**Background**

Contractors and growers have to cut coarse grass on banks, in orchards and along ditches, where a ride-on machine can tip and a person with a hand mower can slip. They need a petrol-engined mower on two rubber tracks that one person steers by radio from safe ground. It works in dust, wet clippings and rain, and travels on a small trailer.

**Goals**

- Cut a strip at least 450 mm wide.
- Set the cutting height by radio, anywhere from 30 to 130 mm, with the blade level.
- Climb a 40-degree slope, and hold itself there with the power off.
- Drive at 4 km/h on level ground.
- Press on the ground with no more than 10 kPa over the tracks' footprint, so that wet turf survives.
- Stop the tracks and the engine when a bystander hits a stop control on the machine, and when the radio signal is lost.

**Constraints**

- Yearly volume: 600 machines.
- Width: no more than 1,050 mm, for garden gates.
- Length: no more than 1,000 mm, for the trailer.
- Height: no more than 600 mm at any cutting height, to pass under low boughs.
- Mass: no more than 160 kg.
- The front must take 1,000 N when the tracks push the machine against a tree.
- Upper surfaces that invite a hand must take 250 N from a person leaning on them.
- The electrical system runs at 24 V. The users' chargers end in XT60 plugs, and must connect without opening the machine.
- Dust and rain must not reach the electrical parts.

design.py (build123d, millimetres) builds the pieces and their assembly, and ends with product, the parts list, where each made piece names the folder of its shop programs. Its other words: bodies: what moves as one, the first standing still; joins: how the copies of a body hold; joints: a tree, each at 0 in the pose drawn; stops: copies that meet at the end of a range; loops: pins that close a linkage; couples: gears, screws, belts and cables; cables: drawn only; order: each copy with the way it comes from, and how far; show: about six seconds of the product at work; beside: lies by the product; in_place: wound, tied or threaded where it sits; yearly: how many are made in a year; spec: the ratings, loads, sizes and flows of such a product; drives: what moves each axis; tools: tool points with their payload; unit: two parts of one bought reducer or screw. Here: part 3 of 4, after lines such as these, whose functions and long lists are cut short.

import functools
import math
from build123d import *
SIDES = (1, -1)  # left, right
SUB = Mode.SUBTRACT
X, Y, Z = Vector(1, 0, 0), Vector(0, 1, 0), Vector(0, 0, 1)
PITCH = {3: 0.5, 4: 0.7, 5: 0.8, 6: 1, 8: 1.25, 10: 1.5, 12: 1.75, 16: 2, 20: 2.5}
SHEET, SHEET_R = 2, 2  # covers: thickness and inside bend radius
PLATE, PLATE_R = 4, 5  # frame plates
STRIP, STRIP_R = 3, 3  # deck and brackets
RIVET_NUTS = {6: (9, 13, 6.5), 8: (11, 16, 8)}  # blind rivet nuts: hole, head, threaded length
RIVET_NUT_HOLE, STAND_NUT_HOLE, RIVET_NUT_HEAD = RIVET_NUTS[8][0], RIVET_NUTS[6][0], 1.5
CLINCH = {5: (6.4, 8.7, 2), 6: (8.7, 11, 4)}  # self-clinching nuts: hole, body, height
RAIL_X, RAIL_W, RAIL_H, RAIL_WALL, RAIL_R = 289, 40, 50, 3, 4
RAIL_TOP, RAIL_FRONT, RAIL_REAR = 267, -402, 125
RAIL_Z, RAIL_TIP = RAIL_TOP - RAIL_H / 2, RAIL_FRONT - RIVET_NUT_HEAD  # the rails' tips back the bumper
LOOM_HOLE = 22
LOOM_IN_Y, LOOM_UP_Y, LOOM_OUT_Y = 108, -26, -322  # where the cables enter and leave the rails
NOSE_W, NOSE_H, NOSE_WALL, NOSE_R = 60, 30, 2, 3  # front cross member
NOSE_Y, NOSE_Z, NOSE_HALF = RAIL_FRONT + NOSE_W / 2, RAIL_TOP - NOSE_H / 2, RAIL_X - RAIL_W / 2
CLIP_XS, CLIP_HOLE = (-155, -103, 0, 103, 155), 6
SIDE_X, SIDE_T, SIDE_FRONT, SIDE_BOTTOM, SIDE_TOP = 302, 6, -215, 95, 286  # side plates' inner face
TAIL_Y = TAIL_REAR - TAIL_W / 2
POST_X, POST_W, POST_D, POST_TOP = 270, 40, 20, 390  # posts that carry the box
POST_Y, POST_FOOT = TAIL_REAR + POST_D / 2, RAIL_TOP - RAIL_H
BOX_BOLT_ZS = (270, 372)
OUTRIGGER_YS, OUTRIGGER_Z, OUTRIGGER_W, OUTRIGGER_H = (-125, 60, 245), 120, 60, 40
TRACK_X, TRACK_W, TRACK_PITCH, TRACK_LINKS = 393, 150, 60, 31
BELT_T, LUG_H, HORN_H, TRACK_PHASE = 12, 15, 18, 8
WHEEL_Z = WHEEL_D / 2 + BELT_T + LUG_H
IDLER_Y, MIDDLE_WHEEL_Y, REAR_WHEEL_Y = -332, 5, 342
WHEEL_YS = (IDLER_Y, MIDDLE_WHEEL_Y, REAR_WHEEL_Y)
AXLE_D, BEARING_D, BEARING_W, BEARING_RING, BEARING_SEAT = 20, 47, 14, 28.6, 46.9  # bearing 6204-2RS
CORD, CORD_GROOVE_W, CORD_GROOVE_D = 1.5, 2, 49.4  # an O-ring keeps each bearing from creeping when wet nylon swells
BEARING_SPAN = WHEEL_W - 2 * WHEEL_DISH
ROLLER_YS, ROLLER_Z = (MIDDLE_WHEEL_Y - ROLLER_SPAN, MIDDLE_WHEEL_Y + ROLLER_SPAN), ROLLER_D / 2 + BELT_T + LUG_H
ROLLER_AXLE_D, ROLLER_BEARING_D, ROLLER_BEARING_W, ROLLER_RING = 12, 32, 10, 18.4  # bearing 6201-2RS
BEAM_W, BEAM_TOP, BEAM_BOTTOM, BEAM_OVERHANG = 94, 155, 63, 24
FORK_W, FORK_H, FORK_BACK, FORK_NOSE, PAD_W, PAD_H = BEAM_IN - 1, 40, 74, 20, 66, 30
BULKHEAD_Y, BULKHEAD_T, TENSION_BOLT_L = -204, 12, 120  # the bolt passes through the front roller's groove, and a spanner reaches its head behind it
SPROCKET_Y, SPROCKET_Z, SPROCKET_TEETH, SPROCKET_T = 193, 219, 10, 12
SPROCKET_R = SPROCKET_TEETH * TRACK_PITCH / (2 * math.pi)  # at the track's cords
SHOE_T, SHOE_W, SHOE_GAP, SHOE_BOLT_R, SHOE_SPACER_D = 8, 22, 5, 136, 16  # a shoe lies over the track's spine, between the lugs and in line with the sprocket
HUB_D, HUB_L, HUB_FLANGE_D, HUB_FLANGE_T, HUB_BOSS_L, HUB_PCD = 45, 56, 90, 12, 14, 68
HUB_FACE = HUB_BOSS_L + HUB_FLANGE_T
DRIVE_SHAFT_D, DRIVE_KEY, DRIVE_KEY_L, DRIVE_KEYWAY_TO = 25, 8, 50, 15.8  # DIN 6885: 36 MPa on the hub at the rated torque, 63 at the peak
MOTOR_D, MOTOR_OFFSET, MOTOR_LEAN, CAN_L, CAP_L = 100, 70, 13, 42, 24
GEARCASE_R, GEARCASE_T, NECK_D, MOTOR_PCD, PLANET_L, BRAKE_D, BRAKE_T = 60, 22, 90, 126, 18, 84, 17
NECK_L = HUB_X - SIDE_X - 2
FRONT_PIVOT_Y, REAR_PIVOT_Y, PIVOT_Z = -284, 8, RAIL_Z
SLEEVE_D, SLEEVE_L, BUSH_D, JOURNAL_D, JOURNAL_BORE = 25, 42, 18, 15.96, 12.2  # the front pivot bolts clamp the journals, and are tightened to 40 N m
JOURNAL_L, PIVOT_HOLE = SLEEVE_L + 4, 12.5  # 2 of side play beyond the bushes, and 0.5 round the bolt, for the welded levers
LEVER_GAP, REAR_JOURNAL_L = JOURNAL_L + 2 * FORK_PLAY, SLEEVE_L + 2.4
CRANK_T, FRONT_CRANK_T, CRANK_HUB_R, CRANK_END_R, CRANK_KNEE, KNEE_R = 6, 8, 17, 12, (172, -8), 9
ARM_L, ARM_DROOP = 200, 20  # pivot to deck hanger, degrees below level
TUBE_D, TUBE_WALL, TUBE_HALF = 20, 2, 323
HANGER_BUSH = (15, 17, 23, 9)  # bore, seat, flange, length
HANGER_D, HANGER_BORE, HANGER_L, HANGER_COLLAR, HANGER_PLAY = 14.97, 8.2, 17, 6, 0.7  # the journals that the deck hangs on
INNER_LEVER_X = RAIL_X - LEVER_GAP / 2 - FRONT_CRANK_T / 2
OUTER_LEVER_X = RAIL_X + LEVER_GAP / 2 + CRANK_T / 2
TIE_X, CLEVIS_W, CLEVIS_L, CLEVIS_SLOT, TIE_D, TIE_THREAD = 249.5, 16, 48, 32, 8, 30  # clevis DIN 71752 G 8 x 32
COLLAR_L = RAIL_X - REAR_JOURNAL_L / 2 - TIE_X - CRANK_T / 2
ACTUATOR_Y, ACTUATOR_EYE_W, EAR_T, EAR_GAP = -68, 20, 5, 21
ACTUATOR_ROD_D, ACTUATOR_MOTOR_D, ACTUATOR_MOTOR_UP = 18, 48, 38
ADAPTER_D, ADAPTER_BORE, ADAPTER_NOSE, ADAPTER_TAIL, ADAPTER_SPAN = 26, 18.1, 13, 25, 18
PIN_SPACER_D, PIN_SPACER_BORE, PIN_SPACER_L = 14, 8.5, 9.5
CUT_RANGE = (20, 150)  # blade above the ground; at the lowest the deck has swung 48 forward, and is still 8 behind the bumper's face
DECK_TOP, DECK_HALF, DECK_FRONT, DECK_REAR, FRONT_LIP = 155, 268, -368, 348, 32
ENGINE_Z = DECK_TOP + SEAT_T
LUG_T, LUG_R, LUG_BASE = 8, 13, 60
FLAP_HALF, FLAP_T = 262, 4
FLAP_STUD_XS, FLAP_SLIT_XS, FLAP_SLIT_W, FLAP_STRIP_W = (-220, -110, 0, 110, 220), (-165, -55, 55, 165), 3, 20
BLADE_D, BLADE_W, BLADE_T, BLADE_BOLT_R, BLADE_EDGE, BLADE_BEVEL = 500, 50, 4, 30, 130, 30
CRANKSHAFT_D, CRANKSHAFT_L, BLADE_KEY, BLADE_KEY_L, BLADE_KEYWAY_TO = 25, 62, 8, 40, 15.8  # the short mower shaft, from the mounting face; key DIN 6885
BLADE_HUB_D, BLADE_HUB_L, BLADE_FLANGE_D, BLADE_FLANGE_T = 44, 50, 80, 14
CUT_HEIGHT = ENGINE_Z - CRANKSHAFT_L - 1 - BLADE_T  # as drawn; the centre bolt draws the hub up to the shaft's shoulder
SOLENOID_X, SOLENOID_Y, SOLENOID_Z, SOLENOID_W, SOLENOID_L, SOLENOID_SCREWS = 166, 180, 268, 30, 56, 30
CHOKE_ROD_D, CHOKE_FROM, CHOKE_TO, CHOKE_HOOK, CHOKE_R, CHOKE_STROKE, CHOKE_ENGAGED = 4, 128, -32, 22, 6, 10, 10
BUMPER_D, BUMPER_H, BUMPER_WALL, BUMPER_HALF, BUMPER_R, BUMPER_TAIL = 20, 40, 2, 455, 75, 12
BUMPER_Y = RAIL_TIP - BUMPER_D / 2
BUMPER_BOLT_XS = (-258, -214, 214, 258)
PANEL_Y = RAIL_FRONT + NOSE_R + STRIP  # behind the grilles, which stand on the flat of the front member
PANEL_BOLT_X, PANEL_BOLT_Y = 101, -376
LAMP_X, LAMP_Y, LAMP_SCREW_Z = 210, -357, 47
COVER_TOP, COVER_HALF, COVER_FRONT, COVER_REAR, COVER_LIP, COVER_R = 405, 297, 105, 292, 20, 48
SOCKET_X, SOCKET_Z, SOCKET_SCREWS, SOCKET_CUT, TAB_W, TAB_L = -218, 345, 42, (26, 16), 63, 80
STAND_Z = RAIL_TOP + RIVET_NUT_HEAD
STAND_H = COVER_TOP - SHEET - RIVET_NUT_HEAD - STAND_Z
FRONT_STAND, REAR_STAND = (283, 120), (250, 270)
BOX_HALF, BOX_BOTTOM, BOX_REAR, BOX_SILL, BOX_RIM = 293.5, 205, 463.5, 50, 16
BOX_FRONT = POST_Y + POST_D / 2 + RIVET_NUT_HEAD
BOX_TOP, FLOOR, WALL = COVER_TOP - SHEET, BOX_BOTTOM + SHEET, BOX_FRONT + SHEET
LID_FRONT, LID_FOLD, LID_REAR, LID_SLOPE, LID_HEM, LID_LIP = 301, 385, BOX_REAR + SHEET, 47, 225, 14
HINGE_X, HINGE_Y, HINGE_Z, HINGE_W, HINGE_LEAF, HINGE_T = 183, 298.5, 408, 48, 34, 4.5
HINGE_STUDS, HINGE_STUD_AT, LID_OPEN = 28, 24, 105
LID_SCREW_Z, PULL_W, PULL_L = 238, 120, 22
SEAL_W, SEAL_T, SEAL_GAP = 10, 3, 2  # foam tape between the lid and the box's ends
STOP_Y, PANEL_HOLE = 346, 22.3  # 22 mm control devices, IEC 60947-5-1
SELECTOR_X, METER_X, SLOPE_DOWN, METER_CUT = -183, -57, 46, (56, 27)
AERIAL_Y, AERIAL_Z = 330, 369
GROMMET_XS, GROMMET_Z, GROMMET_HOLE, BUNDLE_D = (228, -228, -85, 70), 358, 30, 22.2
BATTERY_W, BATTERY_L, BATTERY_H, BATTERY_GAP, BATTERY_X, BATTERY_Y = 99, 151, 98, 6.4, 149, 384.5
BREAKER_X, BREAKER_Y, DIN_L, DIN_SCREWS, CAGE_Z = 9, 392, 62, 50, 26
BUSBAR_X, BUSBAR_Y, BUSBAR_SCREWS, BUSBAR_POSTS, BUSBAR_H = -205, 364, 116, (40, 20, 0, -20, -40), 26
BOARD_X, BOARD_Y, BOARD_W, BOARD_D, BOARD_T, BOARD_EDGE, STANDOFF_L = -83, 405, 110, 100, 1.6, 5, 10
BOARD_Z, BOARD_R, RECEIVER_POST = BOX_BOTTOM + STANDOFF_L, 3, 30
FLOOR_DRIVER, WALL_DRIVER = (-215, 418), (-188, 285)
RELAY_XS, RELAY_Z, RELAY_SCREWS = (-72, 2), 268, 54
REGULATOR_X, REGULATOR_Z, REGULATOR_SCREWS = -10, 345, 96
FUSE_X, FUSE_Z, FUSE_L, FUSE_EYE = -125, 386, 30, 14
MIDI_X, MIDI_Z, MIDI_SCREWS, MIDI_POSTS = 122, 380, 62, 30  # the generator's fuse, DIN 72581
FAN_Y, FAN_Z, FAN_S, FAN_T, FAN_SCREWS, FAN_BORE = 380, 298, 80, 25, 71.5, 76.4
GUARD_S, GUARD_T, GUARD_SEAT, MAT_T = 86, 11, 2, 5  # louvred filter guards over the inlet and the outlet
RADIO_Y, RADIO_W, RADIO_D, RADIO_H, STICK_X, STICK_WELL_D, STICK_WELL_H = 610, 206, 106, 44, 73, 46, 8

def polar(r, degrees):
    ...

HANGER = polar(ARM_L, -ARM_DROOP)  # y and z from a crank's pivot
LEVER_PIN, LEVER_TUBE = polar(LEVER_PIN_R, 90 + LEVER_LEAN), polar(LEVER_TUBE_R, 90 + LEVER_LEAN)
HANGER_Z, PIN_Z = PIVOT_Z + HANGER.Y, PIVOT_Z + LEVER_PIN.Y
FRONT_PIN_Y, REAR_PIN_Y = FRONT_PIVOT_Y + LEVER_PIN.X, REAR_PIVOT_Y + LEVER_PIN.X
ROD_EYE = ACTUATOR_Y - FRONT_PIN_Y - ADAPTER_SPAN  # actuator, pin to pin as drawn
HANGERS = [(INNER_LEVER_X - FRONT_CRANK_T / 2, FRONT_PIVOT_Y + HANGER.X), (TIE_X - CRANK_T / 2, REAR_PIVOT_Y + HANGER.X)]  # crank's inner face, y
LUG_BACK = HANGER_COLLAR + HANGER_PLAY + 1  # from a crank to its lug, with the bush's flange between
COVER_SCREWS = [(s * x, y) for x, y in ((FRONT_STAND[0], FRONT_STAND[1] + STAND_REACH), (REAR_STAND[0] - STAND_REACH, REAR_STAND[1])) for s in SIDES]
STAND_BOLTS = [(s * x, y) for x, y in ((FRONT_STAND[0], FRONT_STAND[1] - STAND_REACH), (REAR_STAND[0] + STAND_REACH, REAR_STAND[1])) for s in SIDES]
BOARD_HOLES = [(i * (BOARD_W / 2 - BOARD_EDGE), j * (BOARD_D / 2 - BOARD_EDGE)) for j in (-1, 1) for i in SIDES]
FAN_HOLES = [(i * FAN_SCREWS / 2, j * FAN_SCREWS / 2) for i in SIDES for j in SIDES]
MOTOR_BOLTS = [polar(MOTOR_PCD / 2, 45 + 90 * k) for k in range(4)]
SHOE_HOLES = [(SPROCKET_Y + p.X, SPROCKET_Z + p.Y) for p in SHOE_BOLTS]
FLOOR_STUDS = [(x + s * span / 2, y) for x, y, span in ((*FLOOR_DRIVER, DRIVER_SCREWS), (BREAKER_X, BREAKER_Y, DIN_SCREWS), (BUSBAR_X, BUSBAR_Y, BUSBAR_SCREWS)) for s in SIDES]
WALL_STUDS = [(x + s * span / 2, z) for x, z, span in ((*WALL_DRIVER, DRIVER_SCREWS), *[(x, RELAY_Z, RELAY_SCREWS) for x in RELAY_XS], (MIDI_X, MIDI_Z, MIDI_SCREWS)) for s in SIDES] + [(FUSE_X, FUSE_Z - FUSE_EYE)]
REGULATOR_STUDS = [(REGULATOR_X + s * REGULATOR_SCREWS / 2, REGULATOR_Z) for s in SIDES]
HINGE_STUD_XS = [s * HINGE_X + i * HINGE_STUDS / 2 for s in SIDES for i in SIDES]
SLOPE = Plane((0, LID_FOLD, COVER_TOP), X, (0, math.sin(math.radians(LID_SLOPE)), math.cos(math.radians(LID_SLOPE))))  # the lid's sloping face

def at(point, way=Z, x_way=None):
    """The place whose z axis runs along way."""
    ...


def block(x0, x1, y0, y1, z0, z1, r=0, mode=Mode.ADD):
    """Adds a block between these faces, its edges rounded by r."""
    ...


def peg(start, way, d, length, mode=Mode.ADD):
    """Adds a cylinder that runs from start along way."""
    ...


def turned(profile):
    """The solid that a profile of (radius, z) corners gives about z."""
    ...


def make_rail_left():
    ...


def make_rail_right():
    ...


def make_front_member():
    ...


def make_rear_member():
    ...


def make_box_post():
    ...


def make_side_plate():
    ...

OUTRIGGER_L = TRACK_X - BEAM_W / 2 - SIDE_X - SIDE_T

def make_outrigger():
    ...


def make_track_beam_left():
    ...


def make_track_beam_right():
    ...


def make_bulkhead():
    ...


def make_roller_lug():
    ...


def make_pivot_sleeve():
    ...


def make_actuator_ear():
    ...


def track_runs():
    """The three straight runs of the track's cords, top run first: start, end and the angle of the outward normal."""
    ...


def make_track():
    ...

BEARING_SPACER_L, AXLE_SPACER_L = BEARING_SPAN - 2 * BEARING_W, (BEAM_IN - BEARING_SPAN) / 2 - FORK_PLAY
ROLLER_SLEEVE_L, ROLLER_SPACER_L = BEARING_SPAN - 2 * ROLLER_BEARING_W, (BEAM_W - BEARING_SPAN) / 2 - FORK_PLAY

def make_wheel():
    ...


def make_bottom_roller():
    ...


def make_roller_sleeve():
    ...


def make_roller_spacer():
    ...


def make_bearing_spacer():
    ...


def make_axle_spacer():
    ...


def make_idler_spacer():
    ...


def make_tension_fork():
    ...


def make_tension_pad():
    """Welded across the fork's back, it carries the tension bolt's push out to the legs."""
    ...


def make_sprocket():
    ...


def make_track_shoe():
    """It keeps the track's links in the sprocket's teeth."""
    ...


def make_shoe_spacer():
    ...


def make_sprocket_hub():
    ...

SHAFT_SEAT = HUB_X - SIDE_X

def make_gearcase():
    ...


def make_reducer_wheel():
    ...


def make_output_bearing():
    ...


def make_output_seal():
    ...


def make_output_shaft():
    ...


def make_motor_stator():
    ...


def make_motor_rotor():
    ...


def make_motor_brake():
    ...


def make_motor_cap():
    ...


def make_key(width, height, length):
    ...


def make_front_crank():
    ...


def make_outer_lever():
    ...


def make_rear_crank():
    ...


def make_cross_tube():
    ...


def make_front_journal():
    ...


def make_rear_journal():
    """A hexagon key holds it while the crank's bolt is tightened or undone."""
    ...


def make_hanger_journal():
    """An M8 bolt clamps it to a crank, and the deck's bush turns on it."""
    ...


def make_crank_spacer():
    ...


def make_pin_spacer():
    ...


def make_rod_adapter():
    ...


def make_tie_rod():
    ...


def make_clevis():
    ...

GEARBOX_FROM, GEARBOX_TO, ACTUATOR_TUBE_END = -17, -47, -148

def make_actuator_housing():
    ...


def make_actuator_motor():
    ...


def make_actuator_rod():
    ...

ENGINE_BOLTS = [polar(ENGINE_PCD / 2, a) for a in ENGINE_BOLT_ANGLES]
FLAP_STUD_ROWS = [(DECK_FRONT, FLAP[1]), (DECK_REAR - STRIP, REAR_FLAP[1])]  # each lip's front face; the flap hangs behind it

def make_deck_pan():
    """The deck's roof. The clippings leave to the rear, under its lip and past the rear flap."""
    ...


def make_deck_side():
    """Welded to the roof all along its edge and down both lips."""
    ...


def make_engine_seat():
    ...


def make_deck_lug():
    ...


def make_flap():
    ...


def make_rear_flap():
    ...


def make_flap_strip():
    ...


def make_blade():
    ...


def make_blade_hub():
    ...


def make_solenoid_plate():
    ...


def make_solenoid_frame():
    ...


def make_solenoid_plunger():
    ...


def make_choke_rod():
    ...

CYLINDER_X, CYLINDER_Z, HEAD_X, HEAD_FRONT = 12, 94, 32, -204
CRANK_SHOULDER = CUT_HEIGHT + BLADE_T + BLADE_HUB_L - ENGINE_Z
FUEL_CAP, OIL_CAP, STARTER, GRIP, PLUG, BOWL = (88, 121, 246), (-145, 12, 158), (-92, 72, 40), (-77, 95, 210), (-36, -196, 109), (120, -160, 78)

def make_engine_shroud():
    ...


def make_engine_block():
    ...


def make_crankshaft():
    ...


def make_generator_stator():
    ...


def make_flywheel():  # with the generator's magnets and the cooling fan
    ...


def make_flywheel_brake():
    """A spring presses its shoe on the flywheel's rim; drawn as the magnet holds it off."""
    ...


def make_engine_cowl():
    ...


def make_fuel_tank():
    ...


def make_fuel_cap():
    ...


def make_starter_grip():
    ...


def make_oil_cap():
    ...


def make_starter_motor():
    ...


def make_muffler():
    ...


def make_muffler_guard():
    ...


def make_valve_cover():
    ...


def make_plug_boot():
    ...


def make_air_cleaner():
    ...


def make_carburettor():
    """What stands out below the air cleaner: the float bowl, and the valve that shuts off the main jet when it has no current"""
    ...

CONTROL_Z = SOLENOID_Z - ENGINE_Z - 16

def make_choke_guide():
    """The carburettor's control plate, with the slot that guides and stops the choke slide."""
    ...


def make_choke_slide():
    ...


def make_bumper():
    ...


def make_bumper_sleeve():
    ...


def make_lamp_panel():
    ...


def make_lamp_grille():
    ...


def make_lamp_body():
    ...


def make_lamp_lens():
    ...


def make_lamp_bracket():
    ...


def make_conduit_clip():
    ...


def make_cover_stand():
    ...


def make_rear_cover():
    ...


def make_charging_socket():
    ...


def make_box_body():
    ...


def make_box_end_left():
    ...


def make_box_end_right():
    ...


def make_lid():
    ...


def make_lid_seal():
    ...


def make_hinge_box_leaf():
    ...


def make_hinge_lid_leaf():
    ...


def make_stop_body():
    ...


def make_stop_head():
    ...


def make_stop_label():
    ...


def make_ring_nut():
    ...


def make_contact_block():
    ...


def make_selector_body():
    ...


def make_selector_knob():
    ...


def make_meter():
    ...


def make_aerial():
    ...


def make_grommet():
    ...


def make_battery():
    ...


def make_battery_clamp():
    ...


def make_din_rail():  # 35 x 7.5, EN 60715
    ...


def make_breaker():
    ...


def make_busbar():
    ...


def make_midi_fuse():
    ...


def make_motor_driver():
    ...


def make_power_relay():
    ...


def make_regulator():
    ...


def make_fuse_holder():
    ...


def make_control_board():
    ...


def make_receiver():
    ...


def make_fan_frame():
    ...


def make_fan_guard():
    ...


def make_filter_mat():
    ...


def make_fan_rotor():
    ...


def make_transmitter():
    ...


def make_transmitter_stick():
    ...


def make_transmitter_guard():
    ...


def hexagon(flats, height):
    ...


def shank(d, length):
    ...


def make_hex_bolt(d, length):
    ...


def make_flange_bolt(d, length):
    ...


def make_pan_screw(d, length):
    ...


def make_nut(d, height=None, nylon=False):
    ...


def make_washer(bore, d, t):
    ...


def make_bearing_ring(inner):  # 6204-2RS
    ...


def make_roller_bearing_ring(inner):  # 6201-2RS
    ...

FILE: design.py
def make_o_ring(bore):  # 47 x 1.5 and 32 x 1.5
    with BuildPart() as ring:
        Torus((bore + CORD) / 2, CORD / 2)
    return ring.part


CLEVIS_PIN_L, SPLIT_PIN_AT = 25, 21.5  # ISO 2341 B 8 x 25


def make_clevis_pin():
    with BuildPart() as pin:
        add(turned([(0, 3), (6, 3), (7, 2), (7, 0), (4, 0), (4, 2 - CLEVIS_PIN_L), (3.2, -CLEVIS_PIN_L), (0, -CLEVIS_PIN_L)]))
        peg((0, -4, -SPLIT_PIN_AT), Y, 2, 8, SUB)
    return pin.part


def make_split_pin():
    """ISO 1234, 2 x 16, with its legs bent apart; the origin is the middle of the pin that it goes through."""
    with BuildPart() as pin:
        peg((0, 0, -4.6), Z, 1.75, 9.2)
        peg((0, -0.6, 6), Y, 3.8, 1.2)
        peg((0, -0.6, 6), Y, 1.8, 1.2, SUB)
        for s in SIDES:
            peg((0, 0, -4.3), (s * 2, 0, -1), 1, 7)
    return pin.part


def make_tube_plug():
    r, bore = TUBE_D / 2, TUBE_D / 2 - TUBE_WALL
    ribs = [p for z in (-2, -4.5, -7, -9.5) for p in ((bore - 1.2, z + 0.9), (bore + 0.04, z + 0.9), (bore + 0.04, z), (bore - 1.2, z))]
    return turned([(0, 3), (r, 3, 1.2), (r, 0), (bore - 1.2, 0), *ribs, (bore - 1.2, -11), (bore - 2.4, -11), (bore - 2.4, 0), (0, 0)])


def make_cable_tie():
    r = BUNDLE_D / 2
    with BuildPart() as tie:
        add(make_washer(BUNDLE_D, BUNDLE_D + 2.6, 4.8))
        block(-4, 4, r + 0.3, r + 5.6, 0, 7.9)  # head
    return tie.part


def make_rail_grommet():
    r = LOOM_HOLE / 2
    return turned([(9, 1.5), (r + 2, 1.5, 0.6), (r + 2, 0), (r, 0), (r, -RAIL_WALL), (r + 0.8, -RAIL_WALL), (r - 0.4, -RAIL_WALL - 1), (9, -RAIL_WALL - 1)])


def make_bush(bore, d, flange, length):
    b, r = bore / 2, d / 2
    return turned([(b, 1), (flange / 2, 1), (flange / 2, 0), (r, 0), (r, 1.6 - length), (r - 0.2, 1 - length), (b, 1 - length)])


@functools.cache
def make_rivet_nut(d, length):  # as sold: setting folds its neck to a collar behind the sheet
    hole, head, threaded = RIVET_NUTS[d]
    r, neck = hole / 2, d / 2 + 0.5
    return turned([(neck, RIVET_NUT_HEAD), (head / 2, RIVET_NUT_HEAD), (head / 2, 0), (r, 0), (r, 0.4 - length), (r - 0.4, -length), (d / 2, -length), (d / 2, threaded - length), (neck, threaded - length)])


def make_clinch_nut(d):
    hole, body, height = CLINCH[d]
    return turned([(d / 2, -0.9), (hole / 2, -0.9), (hole / 2, 0), (body / 2, 0), (body / 2, height), (d / 2, height)])


def make_clinch_stud(d, length):
    return turned([(0, 0), (d / 2, 0), (d / 2, length - 0.6), (d / 2 - 0.6, length), (0, length)])


def make_receiver_post():
    with BuildPart() as post:
        add([hexagon(5.5, RECEIVER_POST), shank(3, 6)])
        peg((0, 0, RECEIVER_POST), -Z, 3, 8, SUB)  # M3
    return post.part


# ---------------------------------------------------------------- places

SPROCKET_ANGLE = track_runs()[0][2] - math.degrees(TRACK_PHASE / SPROCKET_R)  # a gullet meets a link here
MOTOR_WAY, SHAFT_WAY = polar(1, 90 + MOTOR_LEAN), polar(1, SPROCKET_ANGLE)
GEARMOTORS = [at((s * SIDE_X, SPROCKET_Y, SPROCKET_Z), s * X, (0, MOTOR_WAY.X, MOTOR_WAY.Y)) for s in SIDES]
MOTORS = [p * Pos(MOTOR_OFFSET, 0, -GEARCASE_T) for p in GEARMOTORS]
SHAFTS = [at((s * SIDE_X, SPROCKET_Y, SPROCKET_Z), s * X, (0, SHAFT_WAY.X, SHAFT_WAY.Y)) for s in SIDES]
HUBS = [p * Pos(0, 0, SHAFT_SEAT) for p in SHAFTS]
AXLES = [at((s * TRACK_X, y, WHEEL_Z), s * X) for s in SIDES for y in WHEEL_YS]  # z runs outward
BEARINGS = [p * Pos(0, 0, z) for p in AXLES for z in (-BEARING_SPAN / 2, BEARING_SPACER_L / 2)]
ROLLER_AXLES = [at((s * TRACK_X, y, ROLLER_Z), s * X) for s in SIDES for y in ROLLER_YS]
ROLLER_BEARINGS = [p * Pos(0, 0, z) for p in ROLLER_AXLES for z in (-BEARING_SPAN / 2, ROLLER_SLEEVE_L / 2)]
PIVOTS = [at((s * RAIL_X, y, PIVOT_Z), s * X) for y in (FRONT_PIVOT_Y, REAR_PIVOT_Y) for s in SIDES]  # front pair, rear pair
FRONT_PINS = [at((s * RAIL_X, FRONT_PIN_Y, PIN_Z), s * X) for s in SIDES]
REAR_PINS = [at((s * (TIE_X + CLEVIS_W / 2 + 1.6), REAR_PIN_Y, PIN_Z), s * X) for s in SIDES]
CLEVISES = [at((s * TIE_X, y, PIN_Z), way) for s in SIDES for y, way in ((FRONT_PIN_Y, Y), (REAR_PIN_Y, -Y))]
ACTUATORS = [Pos(s * RAIL_X, ACTUATOR_Y, PIN_Z) for s in SIDES]
HANGS = [at((s * x, y, HANGER_Z), -s * X) for x, y in HANGERS for s in SIDES]  # front pair, rear pair; z runs inward from each crank
LOOM_HOLES = [at((s * (RAIL_X - RAIL_W / 2), y, RAIL_Z), -s * X) for s in SIDES for y in (LOOM_IN_Y, LOOM_OUT_Y)] + [Pos(s * RAIL_X, LOOM_UP_Y, RAIL_TOP) for s in SIDES]
ENGINE, FLIP = Pos(0, 0, ENGINE_Z), Rot(180, 0, 0)
LAMPS = [Pos(s * LAMP_X, LAMP_Y, RAIL_TOP) for s in SIDES]
STANDS = [Pos(s * FRONT_STAND[0], FRONT_STAND[1], STAND_Z) for s in SIDES] + [Pos(s * REAR_STAND[0], REAR_STAND[1], STAND_Z) * Rot(0, 0, s * 90) for s in SIDES]
SOCKET = at((SOCKET_X, COVER_FRONT, SOCKET_Z), -Y)
HINGES = [Pos(s * HINGE_X, HINGE_Y, HINGE_Z) for s in SIDES]
STOP, SELECTOR = Pos(0, STOP_Y, COVER_TOP), SLOPE.location * Pos(SELECTOR_X, SLOPE_DOWN)
BOARD, FAN = Pos(BOARD_X, BOARD_Y, BOARD_Z), at((SHEET - BOX_HALF, FAN_Y, FAN_Z), X)
VENTS = [at((s * BOX_HALF, FAN_Y, FAN_Z), s * X, s * Y) for s in (-1, 1)]  # the fan's inlet, the outlet
RADIO = Pos(0, RADIO_Y, 0)
BOX_STUDS = [Pos(x, y, BOX_BOTTOM) for x, y in FLOOR_STUDS] + [at((x, BOX_FRONT, z), Y) for x, z in WALL_STUDS] + [at((x, WALL, z), -Y) for x, z in REGULATOR_STUDS]
BOX_FEET = [2, 2, 1, 1] + [2] * (len(BOX_STUDS) - 4)  # what each nut clamps; the top-hat rail is the thin one
BATTERY_XS = [BATTERY_X + s * (BATTERY_W + BATTERY_GAP) / 2 for s in SIDES]
OUTRIGGER_XS = (SIDE_X + SIDE_T, -SIDE_X - SIDE_T - OUTRIGGER_L)
FORK_END, EAR_X = IDLER_Y + FORK_BACK, (EAR_GAP + EAR_T) / 2

LEVER_FACE, CRANK_FACE, CLEVIS_FACE = LEVER_GAP / 2 + CRANK_T, LEVER_GAP / 2 + FRONT_CRANK_T, RAIL_X - TIE_X + CLEVIS_W / 2  # from the rail's middle

if __name__ == "__main__":
    wheel, roller, sprocket, track = make_wheel(), make_bottom_roller(), make_sprocket(), make_track()
    sleeve, bush, ear, outrigger, lug = make_pivot_sleeve(), make_bush(16, BUSH_D, 24, 12), make_actuator_ear(), make_outrigger(), make_deck_lug()
    inner_ring, outer_ring, clevis, stand = make_bearing_ring(True), make_bearing_ring(False), make_clevis(), make_cover_stand()
    rivet_nut, clip, grommet = make_rivet_nut(8, 16.5), make_conduit_clip(), make_grommet()
    assembly = Compound(children=[
        Pos(RAIL_X, 0, RAIL_Z) * make_rail_left(),  # Rail left-1
        Pos(-RAIL_X, 0, RAIL_Z) * make_rail_right(),  # Rail right-1
        Pos(0, NOSE_Y, NOSE_Z) * make_front_member(),  # Front member-1
        Pos(0, TAIL_Y, RAIL_Z) * make_rear_member(),  # Rear member-1
        *[Pos(s * POST_X, POST_Y, POST_FOOT) * make_box_post() for s in SIDES],  # Box post
        *[Pos(x, 0, 0) * make_side_plate() for x in (SIDE_X, -SIDE_X - SIDE_T)],  # Side plate
        *[Pos(x, y, OUTRIGGER_Z) * outrigger for x in OUTRIGGER_XS for y in OUTRIGGER_YS],  # Outrigger
        Pos(TRACK_X, 0, 0) * make_track_beam_left(),  # Track beam left-1
        Pos(-TRACK_X, 0, 0) * make_track_beam_right(),  # Track beam right-1
        *[Pos(s * TRACK_X, BULKHEAD_Y, WHEEL_Z) * make_bulkhead() for s in SIDES],  # Bulkhead
        *[p * turn * Pos(0, 0, BEAM_W / 2) * make_roller_lug() for p in ROLLER_AXLES for turn in (FLIP, Pos())],  # Roller lug
        *[p * Pos(0, 0, -SLEEVE_L / 2) * sleeve for p in PIVOTS],  # Pivot sleeve
        *[p * Pos(k * EAR_X, 0, 0) * ear for p in ACTUATORS for k in SIDES],  # Actuator ear
        *[Pos(s * TRACK_X, 0, 0) * track for s in SIDES],  # Track
        *[p * wheel for p in AXLES],  # Wheel
        *[p * inner_ring for p in BEARINGS],  # Wheel bearing inner ring
        *[p * outer_ring for p in BEARINGS],  # Wheel bearing outer ring
        *[p * Pos(0, 0, BEARING_W / 2) * make_o_ring(BEARING_D) for p in BEARINGS],  # Bearing O-ring
        *[p * Pos(0, 0, -BEARING_SPACER_L / 2) * make_bearing_spacer() for p in AXLES],  # Bearing spacer
        *[p * turn * Pos(0, 0, BEARING_SPAN / 2) * make_idler_spacer() for p in AXLES[::3] for turn in (FLIP, Pos())],  # Idler spacer
        *[p * turn * Pos(0, 0, BEARING_SPAN / 2) * make_axle_spacer() for p in AXLES[1:3] + AXLES[4:] for turn in (FLIP, Pos())],  # Axle spacer
        *[p * Pos(0, 0, BEAM_W / 2) * make_hex_bolt(20, 120) for p in AXLES],  # Axle bolt
        *[p * FLIP * Pos(0, 0, BEAM_W / 2) * make_nut(20, nylon=True) for p in AXLES],  # Axle nut
        *[p * roller for p in ROLLER_AXLES],  # Bottom roller
        *[p * make_roller_bearing_ring(True) for p in ROLLER_BEARINGS],  # Roller ball bearing inner ring
        *[p * make_roller_bearing_ring(False) for p in ROLLER_BEARINGS],  # Roller ball bearing outer ring
        *[p * Pos(0, 0, ROLLER_BEARING_W / 2) * make_o_ring(ROLLER_BEARING_D) for p in ROLLER_BEARINGS],  # Roller O-ring
        *[p * Pos(0, 0, -ROLLER_SLEEVE_L / 2) * make_roller_sleeve() for p in ROLLER_AXLES],  # Roller sleeve
        *[p * turn * Pos(0, 0, BEARING_SPAN / 2) * make_roller_spacer() for p in ROLLER_AXLES for turn in (FLIP, Pos())],  # Roller spacer
        *[p * Pos(0, 0, BEAM_W / 2 + PLATE) * make_hex_bolt(12, 120) for p in ROLLER_AXLES],  # Roller bolt
        *[p * FLIP * Pos(0, 0, BEAM_W / 2 + PLATE) * make_nut(12, nylon=True) for p in ROLLER_AXLES],  # Roller nut
        *[Pos(s * TRACK_X, IDLER_Y, WHEEL_Z) * make_tension_fork() for s in SIDES],  # Tension fork
        *[Pos(s * TRACK_X, FORK_END, WHEEL_Z) * make_tension_pad() for s in SIDES],  # Tension pad
        *[at((s * TRACK_X, FORK_END + BULKHEAD_T + TENSION_BOLT_L, WHEEL_Z), Y) * make_hex_bolt(12, TENSION_BOLT_L) for s in SIDES],  # Tension bolt
        *[at((s * TRACK_X, BULKHEAD_Y + BULKHEAD_T / 2, WHEEL_Z), Y) * make_nut(12) for s in SIDES],  # Tension locknut
        *[p * make_gearcase() for p in GEARMOTORS],  # Gearcase
        *[p * Pos(0, 0, z) * make_output_bearing() for p in GEARMOTORS for z in (PLANET_L, NECK_L - 20)],  # Output bearing
        *[p * Pos(0, 0, NECK_L - 7) * make_output_seal() for p in GEARMOTORS],  # Output seal
        *[p * make_output_shaft() for p in SHAFTS],  # Output shaft
        *[p * make_reducer_wheel() for p in GEARMOTORS],  # Reducer wheel
        *[p * make_motor_stator() for p in MOTORS],  # Motor stator
        *[p * make_motor_rotor() for p in MOTORS],  # Motor rotor
        *[p * Pos(0, 0, -CAN_L) * make_motor_brake() for p in MOTORS],  # Motor brake
        *[p * Pos(0, 0, -CAN_L) * make_motor_cap() for p in MOTORS],  # Motor cap
        *[p * Pos(q.X, q.Y, SIDE_T) * make_flange_bolt(8, 20) for p in GEARMOTORS for q in MOTOR_BOLTS],  # Gearmotor bolt
        *[p * at((DRIVE_SHAFT_D / 2 - 4, 0, HUB_L / 2), X, Z) * make_key(DRIVE_KEY, 7, DRIVE_KEY_L) for p in HUBS],  # Drive key
        *[p * make_sprocket_hub() for p in HUBS],  # Sprocket hub
        *[p * Pos(0, 0, HUB_FACE) * sprocket for p in HUBS],  # Sprocket
        *[p * Pos(polar(HUB_PCD / 2, 45 + 90 * k) + (HUB_FACE + SPROCKET_T) * Z) * make_flange_bolt(8, 25) for p in HUBS for k in range(4)],  # Sprocket bolt
        *[p * Pos(0, 0, HUB_L) * make_washer(11, 34, 3) for p in HUBS],  # Hub washer
        *[p * Pos(0, 0, HUB_L + 3) * make_flange_bolt(10, 25) for p in HUBS],  # Hub bolt
        *[at((s * TRACK_X, SPROCKET_Y, SPROCKET_Z), X) * make_track_shoe() for s in SIDES],  # Track shoe
        *[at((s * (SIDE_X + SIDE_T), y, z), s * X) * make_shoe_spacer() for s in SIDES for y, z in SHOE_HOLES],  # Shoe spacer
        *[at((s * (TRACK_X + SHOE_T / 2), y, z), s * X) * make_flange_bolt(8, 100) for s in SIDES for y, z in SHOE_HOLES],  # Shoe bolt
        *[p * turn * Pos(0, 0, SLEEVE_L / 2) * bush for p in PIVOTS for turn in (Pos(), FLIP)],  # Pivot bush
        *[Pos(s * INNER_LEVER_X, FRONT_PIVOT_Y, PIVOT_Z) * make_front_crank() for s in SIDES],  # Front crank
        *[Pos(s * OUTER_LEVER_X, FRONT_PIVOT_Y, PIVOT_Z) * make_outer_lever() for s in SIDES],  # Outer lever
        Pos(0, FRONT_PIVOT_Y + LEVER_TUBE.X, PIVOT_Z + LEVER_TUBE.Y) * make_cross_tube(),  # Cross tube-1
        *[at((s * TUBE_HALF, FRONT_PIVOT_Y + LEVER_TUBE.X, PIVOT_Z + LEVER_TUBE.Y), s * X) * make_tube_plug() for s in SIDES],  # Tube plug
        *[Pos(s * TIE_X, REAR_PIVOT_Y, PIVOT_Z) * make_rear_crank() for s in SIDES],  # Rear crank
        *[p * Pos(0, 0, -JOURNAL_L / 2) * make_front_journal() for p in PIVOTS[:2]],  # Front journal
        *[p * Pos(0, 0, -REAR_JOURNAL_L / 2) * make_rear_journal() for p in PIVOTS[2:]],  # Rear journal
        *[p * FLIP * Pos(0, 0, REAR_JOURNAL_L / 2) * make_crank_spacer() for p in PIVOTS[2:]],  # Crank spacer
        *[p * FLIP * Pos(0, 0, REAR_JOURNAL_L / 2 + COLLAR_L + CRANK_T) * make_flange_bolt(10, 40) for p in PIVOTS[2:]],  # Crank bolt
        *[p * Pos(0, 0, LEVER_FACE) * make_hex_bolt(12, 80) for p in PIVOTS[:2]],  # Pivot bolt
        *[p * FLIP * Pos(0, 0, CRANK_FACE) * make_nut(12, nylon=True) for p in PIVOTS[:2]],  # Pivot nut
        *[at((s * TIE_X, (FRONT_PIN_Y + REAR_PIN_Y) / 2, PIN_Z), Y) * make_tie_rod() for s in SIDES],  # Tie rod
        *[p * clevis for p in CLEVISES],  # Clevis
        *[p * Pos(0, 0, CLEVIS_L) * make_nut(8) for p in CLEVISES],  # Clevis locknut
        *[p * FLIP * Pos(0, 0, CLEVIS_FACE + 0.1) * make_washer(8.4, 16, 1.6) for p in FRONT_PINS],  # Lever pin washer
        *[p * FLIP * Pos(0, 0, CLEVIS_FACE + 1.7) * make_hex_bolt(8, 90) for p in FRONT_PINS],  # Lever pin
        *[p * Pos(0, 0, LEVER_FACE) * make_nut(8, nylon=True) for p in FRONT_PINS],  # Lever pin nut
        *[p * turn * Pos(0, 0, LEVER_GAP / 2 - PIN_SPACER_L) * make_pin_spacer() for p in FRONT_PINS for turn in (Pos(), FLIP)],  # Pin spacer
        *[p * make_clevis_pin() for p in REAR_PINS],  # Clevis pin
        *[p * Pos(0, 0, z) * make_washer(8.4, 16, 1.6) for p in REAR_PINS for z in (-1.6, -CLEVIS_W - 3.2)],  # Clevis washer
        *[p * at((0, 0, -SPLIT_PIN_AT), s * Y) * make_split_pin() for p, s in zip(REAR_PINS, SIDES)],  # Split pin
        *[p * make_actuator_housing() for p in ACTUATORS],  # Actuator housing
        *[p * at((0, GEARBOX_TO, ACTUATOR_MOTOR_UP), -Y) * make_actuator_motor() for p in ACTUATORS],  # Actuator motor
        *[p * make_actuator_rod() for p in ACTUATORS],  # Actuator rod
        *[at((s * RAIL_X, FRONT_PIN_Y, PIN_Z), -Y) * make_rod_adapter() for s in SIDES],  # Rod adapter
        *[p * at((-s * ADAPTER_D / 2, -ROD_EYE, 0), -s * X) * make_hex_bolt(6, 35) for p, s in zip(ACTUATORS, SIDES)],  # Adapter bolt
        *[p * at((s * ADAPTER_D / 2, -ROD_EYE, 0), s * X) * make_nut(6, nylon=True) for p, s in zip(ACTUATORS, SIDES)],  # Adapter nut
        *[p * at((s * (EAR_X + EAR_T / 2), 0, 0), s * X) * make_hex_bolt(8, 45) for p, s in zip(ACTUATORS, SIDES)],  # Actuator pin
        *[p * at((-s * (EAR_X + EAR_T / 2), 0, 0), -s * X) * make_nut(8, nylon=True) for p, s in zip(ACTUATORS, SIDES)],  # Actuator pin nut
        Pos(0, 0, DECK_TOP) * make_deck_pan(),  # Deck pan-1
        *[Pos(s * (DECK_HALF - PLATE / 2), 0, DECK_TOP) * make_deck_side() for s in SIDES],  # Deck side
        Pos(0, 0, DECK_TOP) * make_engine_seat(),  # Engine seat-1
        *[Pos(s * (x - LUG_BACK - LUG_T / 2), y, HANGER_Z) * lug for x, y in HANGERS for s in SIDES],  # Deck lug
        *[p * Pos(0, 0, LUG_BACK) * FLIP * make_bush(*HANGER_BUSH) for p in HANGS],  # Hanger bush
        *[p * make_hanger_journal() for p in HANGS],  # Hanger journal
        *[p * Pos(0, 0, HANGER_L) * make_flange_bolt(8, 25) for p in HANGS[:2]],  # Hanger screw
        *[p * Pos(0, 0, HANGER_L) * make_flange_bolt(8, 35) for p in HANGS[2:]],  # Rear hanger screw
        *[p * FLIP * Pos(0, 0, CRANK_T) * make_nut(8, nylon=True) for p in HANGS[2:]],  # Hanger nut
        Pos(0, DECK_FRONT + STRIP, 0) * make_flap(),  # Flap-1
        Pos(0, DECK_REAR, 0) * make_rear_flap(),  # Rear flap-1
        *[Pos(0, y + STRIP + FLAP_T, z) * make_flap_strip() for y, z in FLAP_STUD_ROWS],  # Flap strip
        *[at((x, y, z), Y) * make_clinch_stud(5, 18) for y, z in FLAP_STUD_ROWS for x in FLAP_STUD_XS],  # Flap stud
        *[at((x, y + STRIP + FLAP_T + SHEET, z), Y) * make_nut(5, nylon=True) for y, z in FLAP_STUD_ROWS for x in FLAP_STUD_XS],  # Flap nut
        Pos(0, 0, CUT_HEIGHT) * make_blade(),  # Blade-1
        Pos(0, 0, CUT_HEIGHT + BLADE_T) * make_blade_hub(),  # Blade hub-1
        ENGINE * at((CRANKSHAFT_D / 2 - 4, 0, CRANK_SHOULDER - BLADE_HUB_L / 2 + 1), X, Z) * make_key(BLADE_KEY, 7, BLADE_KEY_L),  # Blade key-1
        *[Pos(s * BLADE_BOLT_R, 0, CUT_HEIGHT) * FLIP * make_flange_bolt(8, 20) for s in SIDES],  # Blade bolt
        Pos(0, 0, CUT_HEIGHT) * FLIP * make_flange_bolt(10, 30),  # Centre bolt-1
        ENGINE * make_engine_block(),  # Engine block-1
        ENGINE * make_crankshaft(),  # Crankshaft-1
        ENGINE * make_generator_stator(),  # Generator stator-1
        ENGINE * make_flywheel(),  # Flywheel-1
        ENGINE * make_flywheel_brake(),  # Flywheel brake-1
        ENGINE * make_engine_cowl(),  # Engine cowl-1
        ENGINE * make_engine_shroud(),  # Engine shroud-1
        ENGINE * make_fuel_tank(),  # Fuel tank-1
        ENGINE * Pos(FUEL_CAP) * make_fuel_cap(),  # Fuel cap-1
        ENGINE * Pos(GRIP) * make_starter_grip(),  # Starter grip-1
        ENGINE * Pos(OIL_CAP) * Rot(0, 0, 25) * make_oil_cap(),  # Oil cap-1
        ENGINE * Pos(STARTER) * make_starter_motor(),  # Starter motor-1
        ENGINE * make_muffler(),  # Muffler-1
        ENGINE * make_muffler_guard(),  # Muffler guard-1
        ENGINE * Pos(HEAD_X, HEAD_FRONT, CYLINDER_Z) * make_valve_cover(),  # Valve cover-1
        ENGINE * at(PLUG, -Y) * make_plug_boot(),  # Plug boot-1
        ENGINE * make_air_cleaner(),  # Air cleaner-1
        ENGINE * Pos(BOWL) * make_carburettor(),  # Carburettor-1
        ENGINE * make_choke_guide(),  # Choke guide-1
        ENGINE * make_choke_slide(),  # Choke slide-1
        *[Pos(p.X, p.Y, DECK_TOP - STRIP) * FLIP * make_flange_bolt(10, 25) for p in ENGINE_BOLTS],  # Engine bolt
        Pos(SOLENOID_X + SOLENOID_W / 2, SOLENOID_Y, SOLENOID_Z) * make_solenoid_plate(),  # Solenoid plate-1
        Pos(SOLENOID_X, SOLENOID_Y, SOLENOID_Z) * make_solenoid_frame(),  # Choke solenoid-1
        Pos(SOLENOID_X, SOLENOID_Y, SOLENOID_Z) * make_solenoid_plunger(),  # Solenoid plunger-1
        *[at((SOLENOID_X + SOLENOID_W / 2 + PLATE, SOLENOID_Y + s * SOLENOID_SCREWS / 2, SOLENOID_Z), X) * make_pan_screw(4, 8) for s in SIDES],  # Solenoid screw
        Pos(SOLENOID_X, 0, SOLENOID_Z) * make_choke_rod(),  # Choke rod-1
        at((SOLENOID_X, CHOKE_FROM - CHOKE_ENGAGED, SOLENOID_Z), -Y) * make_nut(4),  # Choke locknut-1
        Pos(0, BUMPER_Y, NOSE_Z) * make_bumper(),  # Bumper-1
        *[at((x, BUMPER_Y - BUMPER_D / 2, NOSE_Z), Y) * make_bumper_sleeve() for x in BUMPER_BOLT_XS],  # Bumper sleeve
        *[at((x, RAIL_FRONT, NOSE_Z), -Y) * rivet_nut for x in BUMPER_BOLT_XS],  # Bumper rivet nut
        *[at((x, BUMPER_Y - BUMPER_D / 2, NOSE_Z), -Y) * make_flange_bolt(8, 40) for x in BUMPER_BOLT_XS],  # Bumper bolt
        Pos(0, PANEL_Y, RAIL_TOP) * make_lamp_panel(),  # Lamp panel-1
        *[Pos(0, PANEL_Y - STRIP / 2, RAIL_TOP) * Rot(0, 0, a) * make_lamp_grille() for a in (0, 180)],  # Lamp grille
        *[Pos(s * PANEL_BOLT_X, PANEL_BOLT_Y, RAIL_TOP + STRIP) * make_flange_bolt(10, 20) for s in SIDES],  # Panel bolt
        *[Pos(s * PANEL_BOLT_X, PANEL_BOLT_Y, RAIL_TOP - NOSE_WALL) * FLIP * make_nut(10, nylon=True) for s in SIDES],  # Panel nut
        *[p * make_lamp_body() for p in LAMPS],  # Lamp body
        *[p * make_lamp_lens() for p in LAMPS],  # Lamp lens
        *[p * make_lamp_bracket() for p in LAMPS],  # Lamp bracket
        *[p * at((0, 8.5, LAMP_SCREW_Z), Y) * make_flange_bolt(6, 12) for p in LAMPS],  # Lamp screw
        *[p * FLIP * Pos(0, 0, NOSE_WALL) * make_hex_bolt(8, 16) for p in LAMPS],  # Lamp bolt
        *[p * Pos(0, 0, 2.5) * make_nut(8, nylon=True) for p in LAMPS],  # Lamp nut
        *[p * make_rail_grommet() for p in LOOM_HOLES],  # Rail grommet
        *[at((x, NOSE_Y + NOSE_W / 2, NOSE_Z), Y) * clip for x in CLIP_XS],  # Conduit clip
        *[p * stand for p in STANDS],  # Cover stand
        *[Pos(x, y, RAIL_TOP) * make_rivet_nut(6, 14) for x, y in STAND_BOLTS],  # Stand rivet nut
        *[Pos(x, y, STAND_Z + PLATE) * make_flange_bolt(6, 20) for x, y in STAND_BOLTS],  # Stand bolt
        *[Pos(x, y, STAND_Z + STAND_H) * make_rivet_nut(6, 16.5) for x, y in COVER_SCREWS],  # Cover rivet nut
        Pos(0, 0, COVER_TOP) * make_rear_cover(),  # Rear cover-1
        *[Pos(x, y, COVER_TOP) * make_flange_bolt(6, 20) for x, y in COVER_SCREWS],  # Cover screw
        SOCKET * make_charging_socket(),  # Charging socket-1
        *[SOCKET * Pos(s * SOCKET_SCREWS / 2, 0, 3) * make_pan_screw(3, 10) for s in SIDES],  # Socket screw
        *[SOCKET * FLIP * Pos(s * SOCKET_SCREWS / 2, 0, SHEET) * make_nut(3, nylon=True) for s in SIDES],  # Socket nut
        Pos() * make_box_body(),  # Box body-1
        Pos(BOX_HALF - SHEET / 2, 0, 0) * make_box_end_left(),  # Box end left-1
        Pos(SHEET / 2 - BOX_HALF, 0, 0) * make_box_end_right(),  # Box end right-1
        *[at((s * POST_X, POST_Y + POST_D / 2, z), Y) * rivet_nut for s in SIDES for z in BOX_BOLT_ZS],  # Box rivet nut
        *[at((s * POST_X, WALL, z), Y) * make_flange_bolt(8, 20) for s in SIDES for z in BOX_BOLT_ZS],  # Box bolt
        *[at((x, BOX_FRONT, GROMMET_Z), -Y) * grommet for x in GROMMET_XS],  # Grommet
        *[at((x, WALL + 4, GROMMET_Z), Y, -X) * make_cable_tie() for x in GROMMET_XS[:3]],  # Cable tie
        Pos() * make_lid(),  # Lid-1
        *[Pos(s * (BOX_HALF - SEAL_W / 2), 0, 0) * make_lid_seal() for s in SIDES],  # Lid seal
        *[p * make_hinge_box_leaf() for p in HINGES],  # Hinge box leaf
        *[p * make_hinge_lid_leaf() for p in HINGES],  # Hinge lid leaf
        *[at((x, WALL, HINGE_Z - HINGE_STUD_AT), Y) * make_clinch_nut(5) for x in HINGE_STUD_XS],  # Hinge clinch nut
        *[at((x, BOX_FRONT - HINGE_T, HINGE_Z - HINGE_STUD_AT), -Y) * make_pan_screw(5, 10) for x in HINGE_STUD_XS],  # Hinge screw
        *[Pos(x, HINGE_Y + HINGE_STUD_AT + 6, BOX_TOP) * FLIP * make_nut(5, nylon=True) for x in HINGE_STUD_XS],  # Hinge lid nut
        at((0, BOX_REAR - SHEET, LID_SCREW_Z), -Y) * make_clinch_nut(6),  # Lid clinch nut-1
        at((0, LID_REAR, LID_SCREW_Z), Y) * make_flange_bolt(6, 10),  # Lid screw-1
        STOP * make_stop_label(),  # Stop label-1
        STOP * Pos(0, 0, 1) * make_stop_body(),  # Stop body-1
        STOP * Pos(0, 0, 1) * make_stop_head(),  # Stop button-1
        STOP * Pos(0, 0, -SHEET) * make_ring_nut(),  # Stop nut-1
        STOP * Pos(0, 0, -12) * make_contact_block(),  # Stop contacts-1
        SELECTOR * make_selector_body(),  # Switch body-1
        SELECTOR * Rot(0, 0, 45) * make_selector_knob(),  # Switch knob-1
        SELECTOR * Pos(0, 0, -SHEET) * make_ring_nut(),  # Switch nut-1
        SELECTOR * Pos(0, 0, -12) * make_contact_block(),  # Switch contacts-1
        SLOPE.location * Pos(METER_X, SLOPE_DOWN) * make_meter(),  # Battery meter-1
        at((-BOX_HALF, AERIAL_Y, AERIAL_Z), -X) * make_aerial(),  # Aerial-1
        at((SHEET - BOX_HALF, AERIAL_Y, AERIAL_Z), X) * make_nut(10, 5),  # Aerial nut-1
        *[Pos(x, BATTERY_Y, FLOOR) * make_battery() for x in BATTERY_XS],  # Battery
        Pos(BATTERY_X, BATTERY_Y, FLOOR + BATTERY_H) * make_battery_clamp(),  # Battery clamp-1
        Pos(BATTERY_X, BATTERY_Y, FLOOR + BATTERY_H + STRIP) * make_hex_bolt(6, 110),  # Battery bolt-1
        Pos(BATTERY_X, BATTERY_Y, BOX_BOTTOM) * FLIP * make_clinch_nut(6),  # Battery clinch nut-1
        Pos(BREAKER_X, BREAKER_Y, FLOOR) * make_din_rail(),  # DIN rail-1
        Pos(BREAKER_X, BREAKER_Y, FLOOR) * make_breaker(),  # Breaker-1
        *[p * make_motor_driver() for p in (at((WALL_DRIVER[0], WALL, WALL_DRIVER[1]), Y), Pos(*FLOOR_DRIVER, FLOOR))],  # Motor driver
        at((RELAY_XS[0], WALL, RELAY_Z), Y, -X) * make_power_relay(),  # Starter relay-1
        at((RELAY_XS[1], WALL, RELAY_Z), Y, -X) * make_power_relay(),  # Contactor-1
        at((REGULATOR_X, BOX_FRONT, REGULATOR_Z), -Y) * make_regulator(),  # Regulator-1
        at((FUSE_X, WALL, FUSE_Z), Y) * make_fuse_holder(),  # Charging fuse-1
        at((MIDI_X, WALL, MIDI_Z), Y) * make_midi_fuse(),  # Generator fuse-1
        Pos(BUSBAR_X, BUSBAR_Y, FLOOR) * make_busbar(),  # Busbar-1
        *[p * make_clinch_stud(4, 10) for p in BOX_STUDS],  # Box stud
        *[p * Pos(0, 0, SHEET + foot) * make_nut(4, nylon=True) for p, foot in zip(BOX_STUDS, BOX_FEET)],  # Box nut

        *[BOARD * Pos(x, y, -STANDOFF_L) * make_washer(3, 4.2, STANDOFF_L) for x, y in BOARD_HOLES],  # Board standoff
        BOARD * make_control_board(),  # Control board-1
        *[BOARD * Pos(x, y, BOARD_T) * make_pan_screw(3, 6) for x, y in BOARD_HOLES[2:]],  # Board screw
        *[BOARD * Pos(x, y, BOARD_T) * make_receiver_post() for x, y in BOARD_HOLES[:2]],  # Receiver post
        BOARD * Pos(0, BOARD_HOLES[0][1], BOARD_T + RECEIVER_POST) * make_receiver(),  # Receiver-1
        *[BOARD * Pos(x, y, BOARD_T + RECEIVER_POST + 3) * make_pan_screw(3, 8) for x, y in BOARD_HOLES[:2]],  # Receiver screw
        FAN * make_fan_frame(),  # Fan frame-1
        FAN * make_fan_rotor(),  # Fan rotor-1
        *[p * make_fan_guard() for p in VENTS],  # Fan guard
        *[p * make_filter_mat() for p in VENTS],  # Filter mat
        *[VENTS[0] * Pos(x, y, GUARD_SEAT) * make_pan_screw(4, 35) for x, y in FAN_HOLES],  # Fan screw
        *[VENTS[1] * Pos(x, y, GUARD_SEAT) * make_pan_screw(4, 10) for x, y in FAN_HOLES],  # Vent screw
        *[p * FLIP * Pos(x, y, depth) * make_nut(4, nylon=True) for p, depth in zip(VENTS, (SHEET + FAN_T, SHEET)) for x, y in FAN_HOLES],  # Fan nut
        RADIO * make_transmitter(),  # Transmitter-1
        *[RADIO * Pos(s * STICK_X, 0, RADIO_H - STICK_WELL_H) * make_transmitter_stick() for s in SIDES],  # Transmitter stick
        *[RADIO * Pos(0, 0, RADIO_H) * Rot(0, 0, a) * make_transmitter_guard() for a in (0, 180)],  # Transmitter guard
    ])


# ---------------------------------------------------------------- the product

BLUE, BLACK, ZINC, STEEL = "#1f4fd0 paint", "black paint", "zinc steel", "mild steel S235"
ENGINE_NAME = "single-cylinder petrol engine 225 cc, vertical shaft, 5.2 kW, with 24 V 1.5 kW flywheel generator, 24 V starter, fuel cut-off valve and 5 N m flywheel brake, closed by a spring and held open at 24 V, shaft 25 x 62"
GEARMOTOR_NAME = "brushless gear motor 24 V 600 W, 3000 rpm rated, 4000 unloaded, spur and planetary gearbox 32:1, Hall sensors, flat spring brake 2.5 N m, cable with a free end, shaft 25 mm"
ACTUATOR_NAME = "electric linear actuator 24 V, 1500 N, 6 mm/s, stroke 60, self-locking, with settable end switches"
STOP_NAME = "emergency stop button 22 mm, 38 mm head, twist release, 2 NC, with legend plate"
SWITCH_NAME = "panel selector switch 22 mm, 2 positions, maintained, 2 NO"
LAMP_NAME, FAN_NAME = "LED work lamp 24 V 18 W, IP67, with its foot", "axial fan with brushless motor, 80 x 80 x 25, 24 V 2 W, 64 m3/h"
HINGE_NAME, SOLENOID_NAME = "torque hinge 48 wide, 2.5 N m, with two M5 studs and a stop at 105 degrees", "open-frame pull solenoid 24 V 20 W, 20 N, stroke 10, with return spring"
GUARD_NAME = "louvred filter guard for an 80 mm fan, IP54, with its washable mat"
RADIO_NAME = "hand-held radio transmitter 2.4 GHz, 8 channels, with two sticks, display and its own battery, bound to the receiver"
HANDS = ("left", "right")
WHEELS = [f"{hand} {wheel}" for hand in HANDS for wheel in ("idler", "roller", "rear wheel")]
ROLLERS = [f"{hand} {end} roller" for hand in HANDS for end in ("front", "rear")]


def lift_angle(cut_height):
    return math.degrees(math.asin((HANGER.Y + cut_height - CUT_HEIGHT) / ARM_L)) + ARM_DROOP


def rod_travel(angle):
    """How far the actuators' rods have run out when the lift has turned by angle."""
    pin = LEVER_PIN.rotate(Axis.Z, angle) + Vector(FRONT_PIVOT_Y - ACTUATOR_Y, PIVOT_Z - PIN_Z)
    return pin.length - ROD_EYE - ADAPTER_SPAN


LIFT_RANGE = [round(lift_angle(h), 1) for h in CUT_RANGE]
CHOKE_EYE = (SOLENOID_X, CHOKE_TO, ENGINE_Z + CONTROL_Z + 2)
ROD_RANGE = [round(rod_travel(a), 1) for a in LIFT_RANGE]


def c(name, *numbers):
    """The names of these copies of a piece."""
    return [f"{name}-{k}" for k in numbers or (1,)]


def every(name, count):
    return c(name, *range(1, count + 1))


def firsts(*names, k=1):
    return [f"{name}-{k}" for name in names]


def made(finish, *names, material=STEEL):
    return {name: {"folder": name.lower().replace(" ", "_"), "material": material, "finish": finish} for name in names}


def thread(male, d, start, end, pitch=None):
    return {"male": male, "d": d, "pitch": pitch or PITCH[d], "from": list(start), "to": list(end)}


def bought(name, material, finish, grams, *threads, **more):
    return {"bought": name, "material": material, "finish": finish, "grams": grams, **({"threads": list(threads)} if threads else {}), **more}


def flange_bolt(d, length):
    plain = max(2 * PITCH[d], length - 2 * d - 6) if length > 30 else 2 * PITCH[d]
    return bought(f"hex flange bolt M{d} x {length}, class 8.8, zinc plated, DIN 6921, with locking patch", "steel, class 8.8", ZINC, round(d * d * (length + 3 * d) * 0.006, 1), thread(True, d, (0, 0, -plain), (0, 0, -length)))


def shank_bolt(d, length):
    return bought(f"hex bolt M{d} x {length}, class 8.8, zinc plated, DIN 931", "steel, class 8.8", ZINC, round(d * d * (length + 1.8 * d) * 0.006), thread(True, d, (0, 0, 2 * d + 6 - length), (0, 0, -length)))


def rivet_nut_entry(d, length, sheet, grams):
    return bought(f"blind rivet nut M{d}, flat head, sheet {sheet}, steel", "zinc steel", ZINC, grams, thread(False, d, (0, 0, RIVET_NUTS[d][2] - length), (0, 0, -length)))


def standard(name, *pieces):
    return {piece: {"bought": name} for piece in pieces}


def joint(name, on, point, axis=(1, 0, 0), kind="hinge", moves=None, **more):
    return {"name": name, "type": kind, "on": on, "moves": moves or name, "at": list(point), "axis": list(axis), **more}


def put(copies, way=Z, travel=60):
    return {"put": copies, "from": list(way), "travel": travel}


def pair(names, way, travel):
    """Steps that bring the left and then the right copies in from way, which is given for the left."""
    return [put(firsts(*names.split(", "), k=k), (s * way.X, way.Y, way.Z), travel) for k, s in zip((1, 2), SIDES)]


def group(name, *steps):
    return {"group": name, "steps": list(steps)}


def running_gear_steps(k, s):
    """The gearmotor, sprocket, wheels and bottom rollers of one side."""
    out, four = s * X, range(4 * k - 3, 4 * k + 1)
    gearmotor = firsts("Gearcase", "Output seal", "Output shaft", "Reducer wheel", "Motor stator", "Motor rotor", "Motor brake", "Motor cap", k=k) + c("Output bearing", 2 * k - 1, 2 * k)
    steps = [put(gearmotor, -out, 130), put(c("Gearmotor bolt", *four), out, 22), put(c("Drive key", k), (0, SHAFT_WAY.X, SHAFT_WAY.Y), 20), put(c("Sprocket hub", k), out, 70),
             {"put": c("Sprocket", k), "path": [list((HUB_L - HUB_FACE + 2) * out), [0, 0, 150]]}, put(c("Sprocket bolt", *four), out, 30), put(c("Hub washer", k), out, 30), put(c("Hub bolt", k), out, 30),
             group(f"fork {k}", put(c("Tension fork", k)), put(c("Tension pad", k), Y, 20)), put([f"@fork {k}"], -Z, 60)]
    for n in range(3 * k - 2, 3 * k + 1):
        rings = [firsts("Wheel bearing inner ring", "Wheel bearing outer ring", k=m) for m in (2 * n - 1, 2 * n)]
        spacers = c("Idler spacer", 2 * k - 1, 2 * k) if n % 3 == 1 else c("Axle spacer", 2 * (n - k) - 1, 2 * (n - k))
        steps += [group(WHEELS[n - 1], put(c("Wheel", n)), put(c("Bearing O-ring", 2 * n - 1), -out, 15), put(c("Bearing O-ring", 2 * n), out, 15),
                        put(rings[0], -out, 30), put(c("Bearing spacer", n), out, 60), put(rings[1], out, 30), put(spacers[:1], -out, 15), put(spacers[1:], out, 15)),
                  put(["@" + WHEELS[n - 1]], -Z, 110), put(c("Axle bolt", n), out, 125), put(c("Axle nut", n), -out, 30)]
    steps += [group(f"tensioner {k}", put(c("Tension bolt", k)), put(c("Tension locknut", k), -Y, 70)), put([f"@tensioner {k}"], Y, 48)]
    for n in (2 * k - 1, 2 * k):
        inner, outer = 2 * n - 1, 2 * n
        rings = [firsts("Roller ball bearing inner ring", "Roller ball bearing outer ring", k=m) for m in (inner, outer)]
        steps += [group(ROLLERS[n - 1], put(c("Bottom roller", n)), put(c("Roller O-ring", inner), -out, 15), put(c("Roller O-ring", outer), out, 15),
                        put(rings[0], -out, 30), put(c("Roller sleeve", n), out, 65), put(rings[1], out, 30), put(c("Roller spacer", inner), -out, 15), put(c("Roller spacer", outer), out, 15)),
                  put(["@" + ROLLERS[n - 1]], -Z, 60), put(c("Roller bolt", n), out, 125), put(c("Roller nut", n), -out, 20)]
    return steps


def actuator_steps(k, s):
    out = s * X
    return [group(f"actuator {k}", put(firsts("Actuator housing", "Actuator motor", "Actuator rod", k=k)), put(c("Rod adapter", k), -Y, 30), put(c("Adapter bolt", k), -out, 40), put(c("Adapter nut", k), out, 12)),
            put([f"@actuator {k}"]), put(c("Actuator pin", k), out, 45), put(c("Actuator pin nut", k), -out, 15)]
